**Background**
Home sewers and small workrooms cut cloth for hours at a time. They need sewing scissors with two finger loops that cut cleanly from heel to tip, and that don't tire the hand or need setting by the user. We plan to sell 300,000 pairs a year in one size.

**Goals**
- Cut layered cotton along the whole edge, without folding the cloth between the blades.
- Cutting edge at least 80 mm long.
- Blades open to at least 60 degrees.
- When shut, the edges have crossed along their whole length, tips included.
- The tips get at least 0.6 of the hand's force.
- The blades stay where the hand leaves them. Closing them without cloth takes no more than 6 N at the loops, with no adjustment by the user.
- The thumb opening is at least 28 by 22 mm. The finger opening takes three or four fingers: at least 60 mm long, and 18 mm wide over its middle half.
- Thumb and fingers press on soft surfaces inside the loops.

**Constraints**
- Closed length at most 270 mm, to fit a sewing box.
- Mass at most 150 g.
- A hard squeeze of 150 N at the loops, with the blades shut or cutting, does no damage.
- Indoor use, with damp hands and steam from an iron. No rust or loosening.
- Nothing else has to fit the scissors. Processes and suppliers are open.

The designer's answer:

**What the hand and the cloth ask for**

I start with the levers, because they set the length. An 80 mm edge that begins about 15 mm from the pivot, clear of the joint, needs a blade of at least 95 mm. I take 108 mm, which gives about 93 mm of edge. At that length, 0.6 of the hand's force at the tips needs the hand at least 65 mm behind the pivot. The finger opening pushes it further back. Its front end can't come much nearer than 54 mm, as the blade must be anchored ahead of it, and with an opening 69 mm long its middle lies near 88 mm. The thumb presses at about 75 mm, so the tips get 75/108 = 0.69 of its force, and a cut 20 mm from the pivot gets nearly four times.

The worst load on the pivot comes from a cut at the heel. With 150 N pressed 85 mm behind the pivot, the edge carries 150 × 85/15 = 850 N, and the post feels 850 + 150 = 1,000 N. On the 18 mm² left round its tapped hole that is 55 MPa of shear, about half of what soft 304 takes.

**Steel blades, plastic grips**

All-steel scissors are the obvious alternative. My two blades come to about 70 g: some 4,400 mm² of outline at 2.3 mm, less the bevels. A plain 6 × 8 mm steel bar round the smallest openings allowed is about 260 mm long and adds 260 × 48 × 0.0078 = 97 g. That is past 150 g before anything soft is added. So the steel ends in short tangs, and the loops are plastic.

The handles are PP-GF30, moulded round the tangs. Each tang is forked and has a 3.5 mm hole, so the plastic locks through and around it. The shanks are 8.4 mm thick, which leaves 3.05 mm of plastic over each face of the steel. The least cover is 2.05 mm, under a groove in the finger handle.

I bend the handles toward the thumb side. The finger opening is centred about 9 mm to one side of the blade line and the thumb opening 40 mm to the other. A symmetrical pair would put the finger loop about 15 mm further below the lower blade.

**Edges that must keep touching**

Both blades are 420 stainless, hardened to about 54 HRC. A wide bevel, 7 mm at 11 degrees, thins the steel toward the edge, and a 60 degree edge bevel finishes it. Thanks to the wide bevel the edge grind is only 0.6 mm wide; on the full 2.3 mm it would be 1.3 mm. The edges are slightly convex, so the angle between them doesn't close up too much near the tips.

Two flat blades would part as soon as cloth pushed between them. I give each a bow of 0.4 mm toward the other over its last 100 mm. With a mean section of about 9 mm⁴, the tip pushes with 3 × 200,000 × 9 × 0.4/100³ ≈ 2 N. That is an estimate, to be proved in cloth.

The narrowest bare steel behind the pivot is the thumb blade's neck, 9 mm wide just ahead of the handle. A squeeze of 150 N acting 48 mm behind it gives 150 × 48/(2.3 × 9²/6) ≈ 230 MPa, which is low for hardened 420.

**A pivot that nobody sets**

A rivet or a plain screw would do the turning, but its clamp lives on microns of stretch, and 0.1 mm of wear would leave the blades loose. I put a disc spring in the joint instead: DIN 2093 C 12.5, 0.8 mm high when free and squeezed to 0.6 mm. It presses with about 110 N, and after 0.1 mm of wear still with about 70 N.

The post sets that squeeze. It is 6.2 mm long under its head: 1 mm of thrust washer, two blades of 2.3 mm and 0.6 mm of spring. The M3 screw is tightened hard onto the post's end with 0.6 Nm, so assembly needs no judgement. The price is tight lengths: 0.02 mm each way on the post and 0.01 mm on each blade. Over all tolerances I expect between 46 and 140 N. At 46 N the spring is squeezed by only about 0.06 mm, so 0.1 mm of wear would leave that pair loose. Before release, washers and springs must be held to closer heights.

The thumb blade turns on the post's round part with 0.05 mm of play. The finger blade has a hole with two flats that hold the post, so spring and screw don't turn against it and strokes can't work the screw loose. The flats have 0.15 mm of play, about 5 degrees of backlash. The edges don't feel it, because the round part locates both blades.

**Shutting without closing on the fingers**

If the loops met to stop the blades, they would pinch skin on every stroke. A small lug on the finger handle meets the thumb blade's steel shank instead, on a lever of about 29 mm from the pivot. If it takes the fingers' whole squeeze it carries 150 × 85/29 ≈ 440 N on a face of about 3.1 × 2.3 mm, some 62 MPa on average. The handle's nose stands behind it, so the lug is pressed, not bent off. At the stop the tips have crossed by 1.2 mm. At the other end, the back of the thumb blade meets the handle's nose at 96 degrees.

The loops need room between them too. With the thumb handle 7 degrees nearer, they would clear each other by only one or two millimetres when shut, and a hard squeeze would bend them until they touch, with skin in between. So I turn that handle out by those 7 degrees, tang and all, which leaves about 8.5 mm. The finger loop's inner bar is some 7 mm wide and 60 mm long. At 59 MPa, and with a stiffness of 6,000 MPa, it bends by about 59/6,000/3.5 × 60²/6 ≈ 1.7 mm. I allow as much again for the thumb loop and the shanks. That leaves a fold of skin about 5 mm at 150 N, an estimate for the squeeze test to confirm.

**Soft where it presses**

The liners are TPE, moulded into the loops. The finger liner is 2 mm thick over a hard rib that stiffens the loop and keys the liner; the thumb liner is about 3 to 4 mm at its narrowest line. A pad on the finger shank serves the forefinger. A groove underneath joins it to the finger liner, so one shot fills both.

**Making 300,000 pairs**

The blades are blanked from strip, bowed, hardened, then ground. All holes are punched before hardening; the thumb blade's pivot hole is ground to size after it, and the edges are ground last. Handles and liners are two successive shots with the blade as insert. Their flanks are widest at the parting line and the openings widen both ways from a waist, so no slides are needed. The post is cold headed with its flats, then turned and tapped. Washer, disc spring and screw are bought.

Each half is finished first: blade, handle, liner. Then the thumb half goes onto the finger half with a drop of oil, followed by the washer and post from above and the spring and screw from below. Last comes a cut through layered cloth.

**Check against the brief**

- Closed length: met, 238 mm (at most 270).
- Edge: met, about 93 mm (at least 80).
- Opening: met, 96 degrees (at least 60).
- Force at the tips: met, 0.69 (at least 0.6).
- Thumb opening: met, 32 × 24.5 mm at its waist (at least 28 × 22).
- Finger opening: met, 69 mm long and about 20 mm wide at the narrowest place of its middle half (at least 60 and 18).
- Soft contact: met inside both loops; the outer rims are hard.
- Mass: met by estimate, about 130 g (at most 150), to be weighed.
- Edges crossed when shut: met at nominal size, missed at the worst stack of tolerances. That can take 1.35 mm at the tips, against 1.2 mm of crossing. Such a pair needs its lug trimmed at the final check.
- Closing force: to be tested. With friction of 0.2 acting at about 4 mm under the washer and 9 mm between the blades, 110 × 0.2 × 13/75 ≈ 4 N; at 140 N of spring force it is nearly 5 N, and the rubbing edges add about 0.6 N. That is close to the 6 N allowed. The same drag should hold the blades where they are left.
- Squeeze of 150 N: to be tested. I estimate 59 MPa in the finger loop, against about 85 MPa for the plastic, and about 5 mm left between the loops. Where the melt meets round the loop, the plastic keeps only about half its strength, so the gate must be placed to keep that line out of the inner bar.
- Layered cotton, damp and loosening: to be tested, the last with the closer washers and springs.

Two weak spots remain. Just behind the lug, the closed shanks come within three or four millimetres of each other. That is ahead of both openings, where no finger belongs, but skin pushed in there can still be caught. The shanks must be cut back at that place before release, and the tangs with them, as only about 2 mm of plastic covers the steel's edges there. And the finger loop reaches about 24 mm below the back of the lower blade, so that blade can't lie flat on a table while it cuts. It comes from a finger opening that takes three or four fingers close to the blade line. I have yet to ask the buyer whether cloth is cut on a table; if so, the finger loop has to move up.

design.py (build123d, millimetres) builds the pieces and their assembly, and ends with product, the parts list, where each made piece names the folder of its shop programs. Its other words: bodies: what moves as one, the first standing still; joins: how the copies of a body hold; joints: a tree, each at 0 in the pose drawn; holds_by: the pair that keeps a setting, or hand, or load; stops: copies that meet at the end of a range; order: each copy with the way it comes from, and how far; show: about six seconds of the product at work; stands: false if it is held, hung or bolted down; in_place: wound, tied or threaded where it sits; yearly: how many are made in a year; spec: the ratings, loads, sizes and flows of such a product; tolerances: datums, sizes and fits that matter, by piece.

FILE: design.py
"""Bent-handle sewing scissors. Each half is drawn closed: origin on the pivot in the middle of its blade, tip toward +x."""
import math
from functools import cache

from build123d import *


OPENING, FULL_OPENING = 12.5, 96
HAND_FORCE, THUMB_PRESS, FINGER_PRESS = 150, (-75, -38), (-85, -4)  # a hard squeeze in newtons, and where it acts

# Blades. Outlines are corners (x, y, radius).
BLADE_L, BLADE_T = 108, 2.3
BOW, BOW_FROM = 0.4, 8  # a free blade is one even arc from BOW_FROM to its tip, which stands BOW toward the other blade
BOW_R = (BLADE_L - BOW_FROM) ** 2 / (2 * BOW)
HEEL, BELLY, TIP, BELLY_R = (15, 8.5), (61, 6), (BLADE_L, 0.6), 500  # the convex cutting edge; closed, the tips have crossed by twice their y
EDGE_ANGLE, EDGE_STOCK, HEEL_R = 60, 0.3, 2
BEVEL_W, BEVEL_ANGLE, BEVEL_FROM, RUN_OUT_R = 7, 11, 23, 6
# The edge bevel and the wide bevel: x of the start, radius of the run-out, height at the edge, angle
BEVELS = [(HEEL[0], HEEL_R, 0, EDGE_ANGLE),
          (BEVEL_FROM, RUN_OUT_R, BLADE_T - BEVEL_W * math.tan(math.radians(BEVEL_ANGLE)), BEVEL_ANGLE)]
THUMB_HIP, THUMB_NECK = (-5.5, 9.5), (-37, -8)  # ends of the straight that meets the stop lug
THUMB_TANG = [(-58.1, -17.4, 1.5), (-57.7, -20.7, 1.5), (-41.3, -18.7, 4.5), (-48.5, -30.1, 1.5), (-45.7, -31.8, 1.5)]  # flared and forked
THUMB_BLANK = [(-25.5, -11, 15), (BELLY[0], -BELLY[1] - EDGE_STOCK, BELLY_R), (BLADE_L, -TIP[1] - EDGE_STOCK, 0.6), (BLADE_L, 1.3, 1),
               (92, 4.3, 60), (17, 9.5, 400), (*THUMB_HIP, 4), (*THUMB_NECK, 5), *THUMB_TANG]
FINGER_TANG = [(-36.5, 5.5, 10), (-41.5, 20, 5), (-49.5, 27.5, 1.5), (-52, 25, 1.5),
               (-41, 10.5, 14), (-54, -0.5, 1.3), (-40, -0.5, 3)]  # hooked
FINGER_BLANK = [(-21.5, -10.7, 8), (58, -8, 400), (88, -7.7, 10), (BLADE_L, -1.2, 1), (BLADE_L, TIP[1] + EDGE_STOCK, 0.6),
                (BELLY[0], BELLY[1] + EDGE_STOCK, BELLY_R), (-9.5, 10, 20), *FINGER_TANG]
TANG_HOLE_D, THUMB_TANG_HOLE, FINGER_TANG_HOLE = 3.5, (-38.1, -15.8), (-40, 4.5)  # the plastic keys through them

# Pivot, drawn on the finger half. The screw is seated hard on the post's end, so the post's length sets the tension.
PIVOT_D, KEY_FLATS, PIVOT_PLAY = 6, 5, 0.05  # the hole of each blade, and its flats in the finger blade
KEY_PLAY = 0.15  # the post's flats stay as headed, and the finger blade must slide on them
POST_D, FLATS, POST_CHAMFER = PIVOT_D - PIVOT_PLAY, KEY_FLATS - KEY_PLAY, 0.2
HEAD_D, HEAD_H, HEAD_CHAMFER = 11, 2.1, 0.4
TAKE_UP = 0.3  # the flats run on past the finger blade, so that the spring takes up wear
THREAD_D, THREAD_PITCH, THREAD_L, TAP_HOLE_L = 3, 0.5, 6, 6.8  # M3 coarse
RELIEF_D, RELIEF_L = 3.2, 0.8  # clears the run-out of the screw's thread
THRUST_BORE, THRUST_D, THRUST_T = 6.2, 11, 1
DISC_BORE, DISC_D, DISC_T, DISC_FREE_H = 6.2, 12.5, 0.35, 0.8  # disc spring DIN 2093 C 12.5, on the side that doesn't turn
DISC_SQUEEZE = 0.2  # presses the blades together with about 110 N
POST_L_TOL, BLADE_T_TOL, FLAT_TOL = 0.02, 0.01, 0.07  # each way: they keep the spring squeezed and the flats free
SCREW_L, SCREW_HEAD_D, SCREW_HEAD_H, SLOT_W, SLOT_DEPTH = 4, 8, 1.8, 0.8, 0.9  # DIN 921 M3x4, tightened to 0.6 Nm
DISC_H = DISC_FREE_H - DISC_SQUEEZE
HEAD_Z, SHOULDER_Z, POST_END_Z = 1.5 * BLADE_T + THRUST_T, BLADE_T / 2 + TAKE_UP, -BLADE_T / 2 - DISC_H

# Handles
LOOP_H, SHANK_H = 7, 4.2  # half thicknesses
LAND = 0.7  # flat of a liner beside its seam
RIB_COVER = 2  # liner over the rib that stiffens the finger loop and keys the liner
# Round the finger loop: x and y of the liner's seam, width of the raised rim's flat; then the waist of the opening
FINGER_LOOP = [(-56, 25.5, 2.5), (-72, 29.5, 2), (-90.5, 27, 2), (-107.5, 19, 1.7), (-121.5, 6.5, 2), (-125.5, -5.5, 1.7), (-121.5, -14, 1.5),
               (-113.5, -16.5, 2), (-104, -13, 1.7), (-89.5, -5.5, 1.5), (-71, -1, 1.5), (-56.5, 0.5, 1.5), (-49, 6, 5.5), (-48.5, 16, 5.5)]
FINGER_HOLE = [(-59, 21.5), (-72, 25.5), (-90, 22.5), (-106.5, 14), (-117.5, 4), (-120.5, -4.5), (-117.5, -10),
               (-112, -11), (-105, -7.5), (-92, -1.2), (-73, 4.3), (-61, 6.5), (-55.5, 9), (-54, 14.5)]
RIM_ROUND, RIM_ROOT_R, LEDGE, BAND_ROUND = 1, 0.3, 2.5, 1  # the underside mirrors the top
# The finger shank, from its nose to the loop and back: x, y, width of the rounded edge
SHANK_OUTER = [(-11.5, 14.5, 0.8), (-19.5, 15, 2), (-29, 15.7, 3), (-41, 23.5, 2)]
SHANK_INNER = [(-53, -3, 0.6), (-38, -3, 0.6), (-35, -2, 0.7), (-11, 12.5, 0.8)]
# Round the pad: x, y, and the width of the hard core that it covers
PAD = [(-20, 20, 0.3), (-31, 24, 0.3), (-38.5, 22, 0.3), (-38.5, 16, 2.5), (-34, 11, 4.5), (-26.5, 9.5, 4), (-20, 11, 3), (-17, 15, 0.3)]
CHANNEL, CHANNEL_DEPTH, CHANNEL_DRAFT = (-42, 13, 16, 4.5, 12), 1, 3  # x, y, length, width, turn: links liner and pad underneath
LUG_AT, LUG_W, LUG_L, LUG_H, LUG_R, LUG_DRAFT = 28.5, 4, 6, 2.7, 0.4, 1  # LUG_AT: from the thumb blade's hip
THUMB_TOP, THUMB_BOTTOM = 6.7, -LOOP_H - BLADE_T  # the undersides of the two loops are level
THUMB_BEND = Location((-1.7, 3.3, 0), (0, 0, 7))  # turns the thumb handle and liner, as drawn below, out to the tang: room for skin
# Round the thumb loop, from its straight inner side: x and y of the liner's seam, flare of the skirt beyond it
THUMB_LOOP = [(-76, -15, 3), (-85.5, -16, 3.5), (-93, -19.5, 5.5), (-99, -25.5, 8.5), (-102, -33, 9), (-101, -41, 6.5),
              (-97, -47.5, 4), (-90, -51.5, 3), (-80, -52, 3), (-68.5, -46.5, 3.5), (-58, -35, 4), (-49.5, -25.5, 4.5),
              (-46, -20.5, 5.5), (-47.5, -17.5, 6), (-53.5, -16.5, 4.5), (-64, -16, 3.5)]
THUMB_RIM, THUMB_RIM_R = 2.1, 1
BLEND_R, BLEND_FROM = 1.5, 0.2  # the loop blends into the shank, from this height up
THUMB_HOLE, THUMB_SLANT = (-81, -33.3, 32, 24.5, 18), 15  # x, y, length, width, turn; the waist dips toward the pivot
THUMB_MOUTH, MOUTH_RIM, LINER_T = (-84, -33, 47, 35, 7), 1.7, 4  # seam and rim underneath, liner at the waist
THIN_T, THIN_ROW = 2.5, 10.5  # the liner thins where the teardrop narrows, so that its seat keeps its draft
GATE_LAND, LINER_GATE, RIM_GATE = 4.2, 6, 13  # underneath, liner and rim each widen for their sprue, at these rows
SKIRT_FROM, SKIRT_L, SKIRT_DROP = -60, 50, 7  # the widest line sinks toward the rear
THUMB_SHANK = [(-23.3, -12.7), (-36, -5.2), (-66, -14.5), (-58, -38.7)]
SHANK_OUTER_R, SHANK_INNER_R, NOSE_R = 2.5, 1.5, 0.8
SHANK_DRAFT = 3
GRAIN_PITCH, GRAIN_W, GRAIN_H = 0.9, 0.7, 0.1  # the etched grain on the thumb shank, drawn as an even stipple

# Flanks, from the waist to a face: (share of the way across, share of the way up)
CROWNED = [(0, 0), (0.1, 0.36), (0.42, 0.72), (1, 1)]
SQUARISH = [(0, 0), (0.01, 0.05), (0.04, 0.2), (0.09, 0.45), (0.18, 0.68), (0.37, 0.86), (0.65, 0.95), (1, 1)]
FLARED = [(0, 0), (0.1, 0.2), (0.45, 0.5), (0.82, 0.8), (1, 1)]
STEPPED = [(0, 0), (0.92, 0.8), (1, 1)]
RIBBED = [(0, 0), (0.04, 0.24), (0.92, 0.27), (1, 1)]
CORED = [(0, 0), (0.1, 0.5), (0.35, 0.65), (0.95, 0.7), (1, 1)]


def ring(rows, gaps, z):
    """The points of closed rows at height z, moved outward by one gap, or each by its own."""
    points = [Vector(x, y, z) for x, y, *_ in rows]
    gaps = gaps if isinstance(gaps, list) else [gaps] * len(rows)
    return [point + (after - before).cross(Vector(0, 0, 1)).normalized() * gap
            for before, point, after, gap in zip(points[-1:] + points, points, points[1:] + points, gaps)]


def oval(x, y, length, width, turn):
    """Points of an ellipse, one for each row of the thumb loop."""
    angles = [math.radians(90 + 360 * k / len(THUMB_LOOP) - turn) for k in range(len(THUMB_LOOP))]
    return [Vector(x, y) + Vector(length / 2 * math.cos(a), width / 2 * math.sin(a)).rotate(Axis.Z, turn) for a in angles]


def closed(points):
    return Wire([Edge.make_spline(points, periodic=True, parameters=list(range(len(points) + 1)))])


def nosed(points):
    """A smooth outline with a straight nose between its last two points, and rounded corners."""
    side, nose = Edge.make_spline(points[:-2], parameters=list(range(len(points) - 2))), Edge.make_line(*points[-2:])
    inner, outer = [Edge.make_spline([a @ 1, b @ 0], [a % 1, b % 0]) for a, b in ((side, nose), (nose, side))]
    return Wire([side, inner, nose, outer])


def sections(waist, face, flank, outline=closed):
    return [outline([w + Vector((f - w).X * across, (f - w).Y * across, (f - w).Z * up) for w, f in zip(waist, face)]) for across, up in flank]


def lofted(waist, faces, flank, ruled=False, outline=closed):
    """A solid lofted both ways from its waist to two flat faces."""
    skin = []
    for face in faces:
        wires = sections(waist, face, flank, outline)
        skin += [*Shell.make_loft(wires, ruled).faces(), Face(wires[-1])]
    return Solid(Shell(skin))


def finger_seat():
    """Waist, faces and flank of the room that the finger liner is moulded into."""
    return ring(FINGER_HOLE, RIB_COVER, 0), [ring(FINGER_LOOP, 0, z) for z in (LOOP_H, -LOOP_H)], RIBBED, True


def finger_opening():
    """The same for the crowned opening that the fingers pass through."""
    return ring(FINGER_HOLE, 0, 0), [ring(FINGER_LOOP, -LAND, z) for z in (LOOP_H, -LOOP_H)], CROWNED, False


def pad_seat():
    """The same for the recess that the pad fills."""
    return ring(PAD, [-row[2] for row in PAD], 0), [ring(PAD, 0, z) for z in (SHANK_H, -SHANK_H)], CORED, True


def feed_channel():
    """The groove across the underside of rim and shank, through which one shot fills both liner and pad."""
    x, y, length, width, turn = CHANNEL
    with BuildPart() as groove:
        with BuildSketch(Plane((x, y, -LOOP_H))):
            Rectangle(length, width, turn)
        extrude(amount=LOOP_H - SHANK_H + CHANNEL_DEPTH, taper=CHANNEL_DRAFT)
    return groove.part


def thumb_waist(gap):
    """The narrowest line of the slanted thumb hole, widened by gap."""
    points = ring(oval(*THUMB_HOLE), gap, (THUMB_TOP + THUMB_BOTTOM) / 2)
    return [p - Vector(0, 0, (p.X - THUMB_HOLE[0]) * math.tan(math.radians(THUMB_SLANT))) for p in points]


def thumb_faces(top_gap, bottom_gap):
    """The thumb liner's two seams, a teardrop above and an oval below, each widened by its gap."""
    return [ring(THUMB_LOOP, top_gap, THUMB_TOP), ring(oval(*THUMB_MOUTH), bottom_gap, THUMB_BOTTOM)]


def varied(width, local, at):
    """A width for each row of the thumb loop, which runs into a local one at one row."""
    return [width + (local - width) * max(0, 1 - abs(row - at) / 2) for row in range(len(THUMB_LOOP))]


def thumb_seat():
    return thumb_waist(varied(LINER_T, THIN_T, THIN_ROW)), thumb_faces(0, 0), STEPPED, True


def thumb_opening():
    return thumb_waist(0), thumb_faces(-LAND, varied(-LAND, -GATE_LAND, LINER_GATE)), CROWNED, False


def skirt_height(x):
    return -SKIRT_DROP * (min(x - SKIRT_FROM, 0) / SKIRT_L) ** 2


def thumb_skirt():
    """The widest line of the thumb loop."""
    return [Vector(p.X, p.Y, skirt_height(p.X)) for p in ring(THUMB_LOOP, [row[2] for row in THUMB_LOOP], 0)]


@cache
def finger_outside():
    """The finger handle before it is hollowed: shank and band, raised rims, stop lug."""
    round_loop = ring(FINGER_LOOP, [row[2] + LEDGE for row in FINGER_LOOP], 0)[:-3]
    band = [*SHANK_OUTER, *[(p.X, p.Y, BAND_ROUND) for p in round_loop], *SHANK_INNER]
    along_stop = (Vector(THUMB_HIP) - Vector(THUMB_NECK)).normalized()
    with BuildPart() as outside:
        with BuildSketch(Plane(Vector(*THUMB_HIP, BLADE_T / 2) - along_stop * LUG_AT, x_dir=along_stop, z_dir=(0, 0, 1))):
            Rectangle(LUG_W, LUG_L, align=(Align.CENTER, Align.MIN))
        extrude(amount=LUG_H, taper=LUG_DRAFT)
        fillet(outside.edges().filter_by_position(Axis.Z, BLADE_T, SHANK_H), LUG_R)
        add(lofted(ring(band, 0, 0), [ring(band, [-row[2] for row in band], z) for z in (SHANK_H, -SHANK_H)], SQUARISH, outline=nosed))
        add(lofted(ring(FINGER_LOOP, [row[2] + RIM_ROUND for row in FINGER_LOOP], 0),
                   [ring(FINGER_LOOP, [row[2] for row in FINGER_LOOP], z) for z in (LOOP_H, -LOOP_H)], SQUARISH))
        fillet([edge for face in outside.faces().filter_by(Plane.XY) for root in face.inner_wires() for edge in root.edges()], RIM_ROOT_R)
    return outside.part


@cache
def thumb_outside():
    """The thumb handle before it is hollowed: tapered shank, teardrop loop with its skirt."""
    with BuildPart() as outside:
        with BuildSketch():
            Polygon(*THUMB_SHANK, align=None)
        extrude(amount=SHANK_H, taper=SHANK_DRAFT)
        inner, outer = outside.edges().group_by(Axis.Z)[-1].sort_by(SortBy.LENGTH)[-2:]
        fillet(outer, SHANK_OUTER_R)
        fillet(inner, SHANK_INNER_R)
        fillet(outside.faces().sort_by(Axis.X)[-1].edges().sort_by(Axis.Z)[1:], NOSE_R)
        mirror(about=Plane.XY)
        underside = split(bisect_by=Plane.XY.offset(BLEND_FROM), keep=Keep.BOTTOM, mode=Mode.SUBTRACT)
        add(lofted(thumb_skirt(), thumb_faces(THUMB_RIM, varied(MOUTH_RIM, GATE_LAND, RIM_GATE)), FLARED))
        fillet(outside.edges(Select.NEW).filter_by_position(Axis.Z, 2 * BLEND_FROM, THUMB_TOP), BLEND_R)
        fillet(outside.faces().sort_by(Axis.Z)[-1].edges(), THUMB_RIM_R)
        add(underside)
        top = outside.faces().filter_by(Plane.XY).sort_by(Axis.Z)[-2]
        count = round(top.bounding_box().diagonal / GRAIN_PITCH)
        spots = [top.center() + spot.position for spot in HexLocations(GRAIN_PITCH / 2, count, count)]
        with Locations([spot for spot in spots if top.is_inside(spot) and top.outer_wire().distance_to(spot) > GRAIN_W]):
            Cone(GRAIN_W / 2, 0, GRAIN_H, align=(Align.CENTER, Align.CENTER, Align.MIN))
    return outside.part


def wheel_path(side, start, run_out):
    """The line that the grinding wheel follows: in on an arc that ends at x = start, along the edge, and out past the tip."""
    heel, belly, tip = [Vector(x, side * y) for x, y in (HEEL, BELLY, TIP)]
    first = heel + (belly - heel) * ((start - heel.X) / (belly.X - heel.X))
    with BuildLine() as path:
        JernArc(first, heel - belly, run_out, -90 * side)
        FilletPolyline(first, belly, tip + (tip - belly).normalized() * run_out, radius=BELLY_R)
    return path.wire()


def blade(blank, tang_hole, side):
    """A blade without its pivot hole. side is 1 if its edge looks to +y and its inner face up, else -1."""
    along_tip = Vector(TIP[0] - BELLY[0], side * (TIP[1] - BELLY[1]))
    with BuildPart() as steel:
        with BuildSketch():
            with BuildLine():
                FilletPolyline(*[row[:2] for row in blank], radius=[row[2] for row in blank], close=True)
            make_face()
            with Locations(tang_hole):
                Circle(TANG_HOLE_D / 2, mode=Mode.SUBTRACT)
        extrude(amount=BLADE_T / 2, both=True)  # drawn flat, without its bow
        for start, run_out, height, angle in BEVELS:
            path, slope = wheel_path(side, start, run_out), math.tan(math.radians(angle))
            end, reach = path.vertices().sort_by(Axis.X)[-1], (BLADE_T - height) / slope + 1
            with BuildSketch(Plane((end.X, end.Y, side * BLADE_T / 2), x_dir=along_tip.cross(Vector(0, 0, side)), z_dir=along_tip)):
                Polygon((-1, height - slope), (reach, height + reach * slope), (-1, height + reach * slope), align=None)
            sweep(path=path, mode=Mode.SUBTRACT)
    return steel.part


@cache
def make_thumb_blade():
    with BuildPart() as piece:
        add(blade(THUMB_BLANK, THUMB_TANG_HOLE, -1))
        Hole(PIVOT_D / 2)
    return piece.part


@cache
def make_finger_blade():
    with BuildPart() as piece:
        add(blade(FINGER_BLANK, FINGER_TANG_HOLE, 1))  # bevelled underneath, unlike the thumb blade
        with BuildSketch():  # keyed to the post's flats
            Circle(PIVOT_D / 2)
            Rectangle(KEY_FLATS, HEAD_D, mode=Mode.INTERSECT)
        extrude(amount=BLADE_T, both=True, mode=Mode.SUBTRACT)
    return piece.part


def make_thumb_handle():
    with BuildPart() as piece:
        add(THUMB_BEND * thumb_outside())
        add([THUMB_BEND * lofted(*thumb_seat()), make_thumb_blade()], mode=Mode.SUBTRACT)
    return piece.part


def make_finger_handle():
    with BuildPart() as piece:
        add(finger_outside())
        add([lofted(*finger_seat()), lofted(*pad_seat()), feed_channel(), make_finger_blade()], mode=Mode.SUBTRACT)
    return piece.part


def make_thumb_liner():
    with BuildPart() as piece:
        add(THUMB_BEND * lofted(*thumb_seat()))
        add(THUMB_BEND * lofted(*thumb_opening()), mode=Mode.SUBTRACT)
    return piece.part


def make_finger_liner():
    """The ring in the loop and the pad on the shank, in one piece."""
    with BuildPart() as piece:
        add([lofted(*pad_seat()), feed_channel()])
        add(finger_outside(), mode=Mode.INTERSECT)
        add(lofted(*finger_seat()))
        add(lofted(*finger_opening()), mode=Mode.SUBTRACT)
    return piece.part


def make_pivot_post():
    with BuildPart() as piece:
        with BuildSketch(Plane.XY.offset(POST_END_Z)):
            Circle(POST_D / 2)
        extrude(amount=HEAD_Z - POST_END_Z)
        chamfer(piece.edges().sort_by(Axis.Z)[0], POST_CHAMFER)
        with BuildSketch(Plane.XY.offset(HEAD_Z)):
            Circle(HEAD_D / 2)
        extrude(amount=HEAD_H)
        chamfer(piece.edges().sort_by(Axis.Z)[-1], HEAD_CHAMFER)
        with BuildSketch(Plane.XY.offset(SHOULDER_Z)):
            with GridLocations(FLATS + POST_D, 0, 2, 1):
                Rectangle(POST_D, POST_D)
        extrude(amount=POST_END_Z - SHOULDER_Z, mode=Mode.SUBTRACT)
        with Locations(Plane((0, 0, POST_END_Z), z_dir=(0, 0, -1))):
            CounterBoreHole((THREAD_D - THREAD_PITCH) / 2, THREAD_D / 2, THREAD_L, TAP_HOLE_L)
            Hole(RELIEF_D / 2, RELIEF_L)
    return piece.part


def make_thrust_washer():
    with BuildPart() as piece:
        with BuildSketch():
            Circle(THRUST_D / 2)
            Circle(THRUST_BORE / 2, mode=Mode.SUBTRACT)
        extrude(amount=THRUST_T)
    return piece.part


def make_disc_spring():
    """As fitted: its inner edge bears on the screw's head, its rim on the finger blade."""
    with BuildPart() as piece:
        with BuildSketch(Plane.XZ):
            Polygon((DISC_BORE / 2, 0), (DISC_D / 2, DISC_H - DISC_T), (DISC_D / 2, DISC_H), (DISC_BORE / 2, DISC_T), align=None)
        revolve()
    return piece.part


def make_pivot_screw():
    with BuildPart() as piece:
        Cylinder(SCREW_HEAD_D / 2, SCREW_HEAD_H, align=(Align.CENTER, Align.CENTER, Align.MIN))
        fillet(piece.edges().sort_by(Axis.Z)[-1], SCREW_HEAD_H / 3)
        Cylinder(THREAD_D / 2, SCREW_L, align=(Align.CENTER, Align.CENTER, Align.MAX))
        with Locations((0, 0, SCREW_HEAD_H)):
            Box(SCREW_HEAD_D, SLOT_W, 2 * SLOT_DEPTH, mode=Mode.SUBTRACT)
    return piece.part


if __name__ == "__main__":
    finger_half = Location((0, 0, LOOP_H))
    thumb_half = Location((0, 0, LOOP_H + BLADE_T), (0, 0, OPENING))
    assembly = Compound(children=[
        finger_half * make_finger_blade(),  # Finger blade-1
        finger_half * make_finger_handle(),  # Finger handle-1
        finger_half * make_finger_liner(),  # Finger liner-1
        thumb_half * make_thumb_blade(),  # Thumb blade-1
        thumb_half * make_thumb_handle(),  # Thumb handle-1
        thumb_half * make_thumb_liner(),  # Thumb liner-1
        finger_half * make_pivot_post(),  # Pivot post-1
        Location((0, 0, LOOP_H + HEAD_Z - THRUST_T)) * make_thrust_washer(),  # Thrust washer-1
        Location((0, 0, LOOP_H + POST_END_Z)) * make_disc_spring(),  # Disc spring-1
        Location((0, 0, LOOP_H + POST_END_Z), (180, 0, 0)) * make_pivot_screw(),  # Pivot screw-1
    ])

product = {
    "name": "Sewing scissors",
    "yearly": 300000,

    "pieces": {
        "Finger blade": {"folder": "finger_blade", "material": "stainless steel 420", "finish": "#7f8fdc steel"},
        "Thumb blade": {"folder": "thumb_blade", "material": "stainless steel 420", "finish": "#7f8fdc steel"},
        "Finger handle": {"folder": "finger_handle", "material": "PP-GF30", "finish": "black plastic"},
        "Thumb handle": {"folder": "thumb_handle", "material": "PP-GF30", "finish": "black plastic"},
        "Finger liner": {"folder": "finger_liner", "material": "TPE", "finish": "#e8322a plastic"},
        "Thumb liner": {"folder": "thumb_liner", "material": "TPE", "finish": "#e8322a plastic"},
        "Pivot post": {"folder": "pivot_post", "material": "stainless steel 304", "finish": "stainless steel"},
        "Thrust washer": {"bought": "PTFE-filled acetal thrust washer 6.2 x 11 x 1", "material": "acetal (POM)", "finish": "black plastic", "grams": 0.1},
        "Disc spring": {"bought": "stainless disc spring DIN 2093 C 12.5 x 6.2 x 0.35, 0.8 high when free", "material": "stainless spring steel 301",
                        "finish": "stainless steel", "grams": 0.25},
        "Pivot screw": {"bought": "large-head slotted screw DIN 921 M3x4 with locking patch", "material": "stainless steel 304",
                        "finish": "stainless steel", "grams": 0.9,
                        "threads": [{"male": True, "d": THREAD_D, "pitch": THREAD_PITCH, "from": [0, 0, 0], "to": [0, 0, -SCREW_L]}]},
    },
    "bodies": {"finger half": ["Finger blade-1"], "thumb half": ["Thumb blade-1", "Thumb handle-1", "Thumb liner-1"]},

    "joins": [["Finger handle-1", "Finger blade-1", "overmould"], ["Finger liner-1", "Finger handle-1", "overmould"],
              ["Thumb handle-1", "Thumb blade-1", "overmould"], ["Thumb liner-1", "Thumb handle-1", "overmould"]],
    "joints": [{"name": "pivot", "type": "hinge", "on": "finger half", "moves": "thumb half", "at": [0, 0, LOOP_H], "axis": [0, 0, 1],
                "range": [-OPENING, FULL_OPENING - OPENING], "holds_by": ["Finger blade-1", "Thumb blade-1"]}],  # pressed together by the disc spring
    # Shut on the lug, wide open on the handle's nose
    "stops": [{"joint": "pivot", "at": at, "between": ["Thumb blade-1", "Finger handle-1"]} for at in (-OPENING, FULL_OPENING - OPENING)],
    "order": [
        {"put": ["Finger blade-1"]},
        {"put": ["Finger handle-1"], "from": [-1, 0, 0], "travel": 50},
        {"put": ["Finger liner-1"], "in_place": "poured"},  # injected into the loop
        {"group": "thumb half", "steps": [
            {"put": ["Thumb blade-1"]},
            {"put": ["Thumb handle-1"], "from": [-1, 0, 0], "travel": 50},
            {"put": ["Thumb liner-1"], "in_place": "poured"}]},  # injected into the loop
        {"put": ["@thumb half"], "from": [0, 0, 1], "travel": 25},
        {"put": ["Thrust washer-1"], "from": [0, 0, 1], "travel": 15},
        {"put": ["Pivot post-1"], "from": [0, 0, 1], "travel": 15},
        {"put": ["Disc spring-1"], "from": [0, 0, -1], "travel": 15},
        {"put": ["Pivot screw-1"], "from": [0, 0, -1], "travel": 15},
    ],
    "show": [{"move": {"pivot": angle - OPENING}, "seconds": 1.2} for angle in (60, 0, 40, 0, OPENING)],
    "stands": False,  # held in the hand
    "tolerances": {
        "Pivot post": {"datums": [[0, (POST_D + HEAD_D) / 4, HEAD_Z], [0, POST_D / 2, BLADE_T]],
                       "features": [{"at": [0, (RELIEF_D + POST_D) / 4, POST_END_Z], "place": POST_L_TOL},
                                    *[{"at": [side * FLATS / 2, 0, 0], "place": FLAT_TOL} for side in (1, -1)]]},
        **{name: {"datums": [[-PIVOT_D, 0, side * BLADE_T / 2], [0, PIVOT_D / 2, 0]],
                  "features": [{"at": [-PIVOT_D, 0, -side * BLADE_T / 2], "place": BLADE_T_TOL}]}
           for name, side in (("Finger blade", 1), ("Thumb blade", -1))}},
    "spec": {"size": [240, None, None], "grams": 130, "loads": [
        {"joint": "pivot", "newtons": HAND_FORCE},
        {"on": "Thumb handle-1", "newtons": HAND_FORCE, "way": [0, 1, 0], "at": [*THUMB_PRESS, LOOP_H]},
        {"on": "Finger handle-1", "newtons": HAND_FORCE, "way": [0, -1, 0], "at": [*FINGER_PRESS, LOOP_H]}]},
}
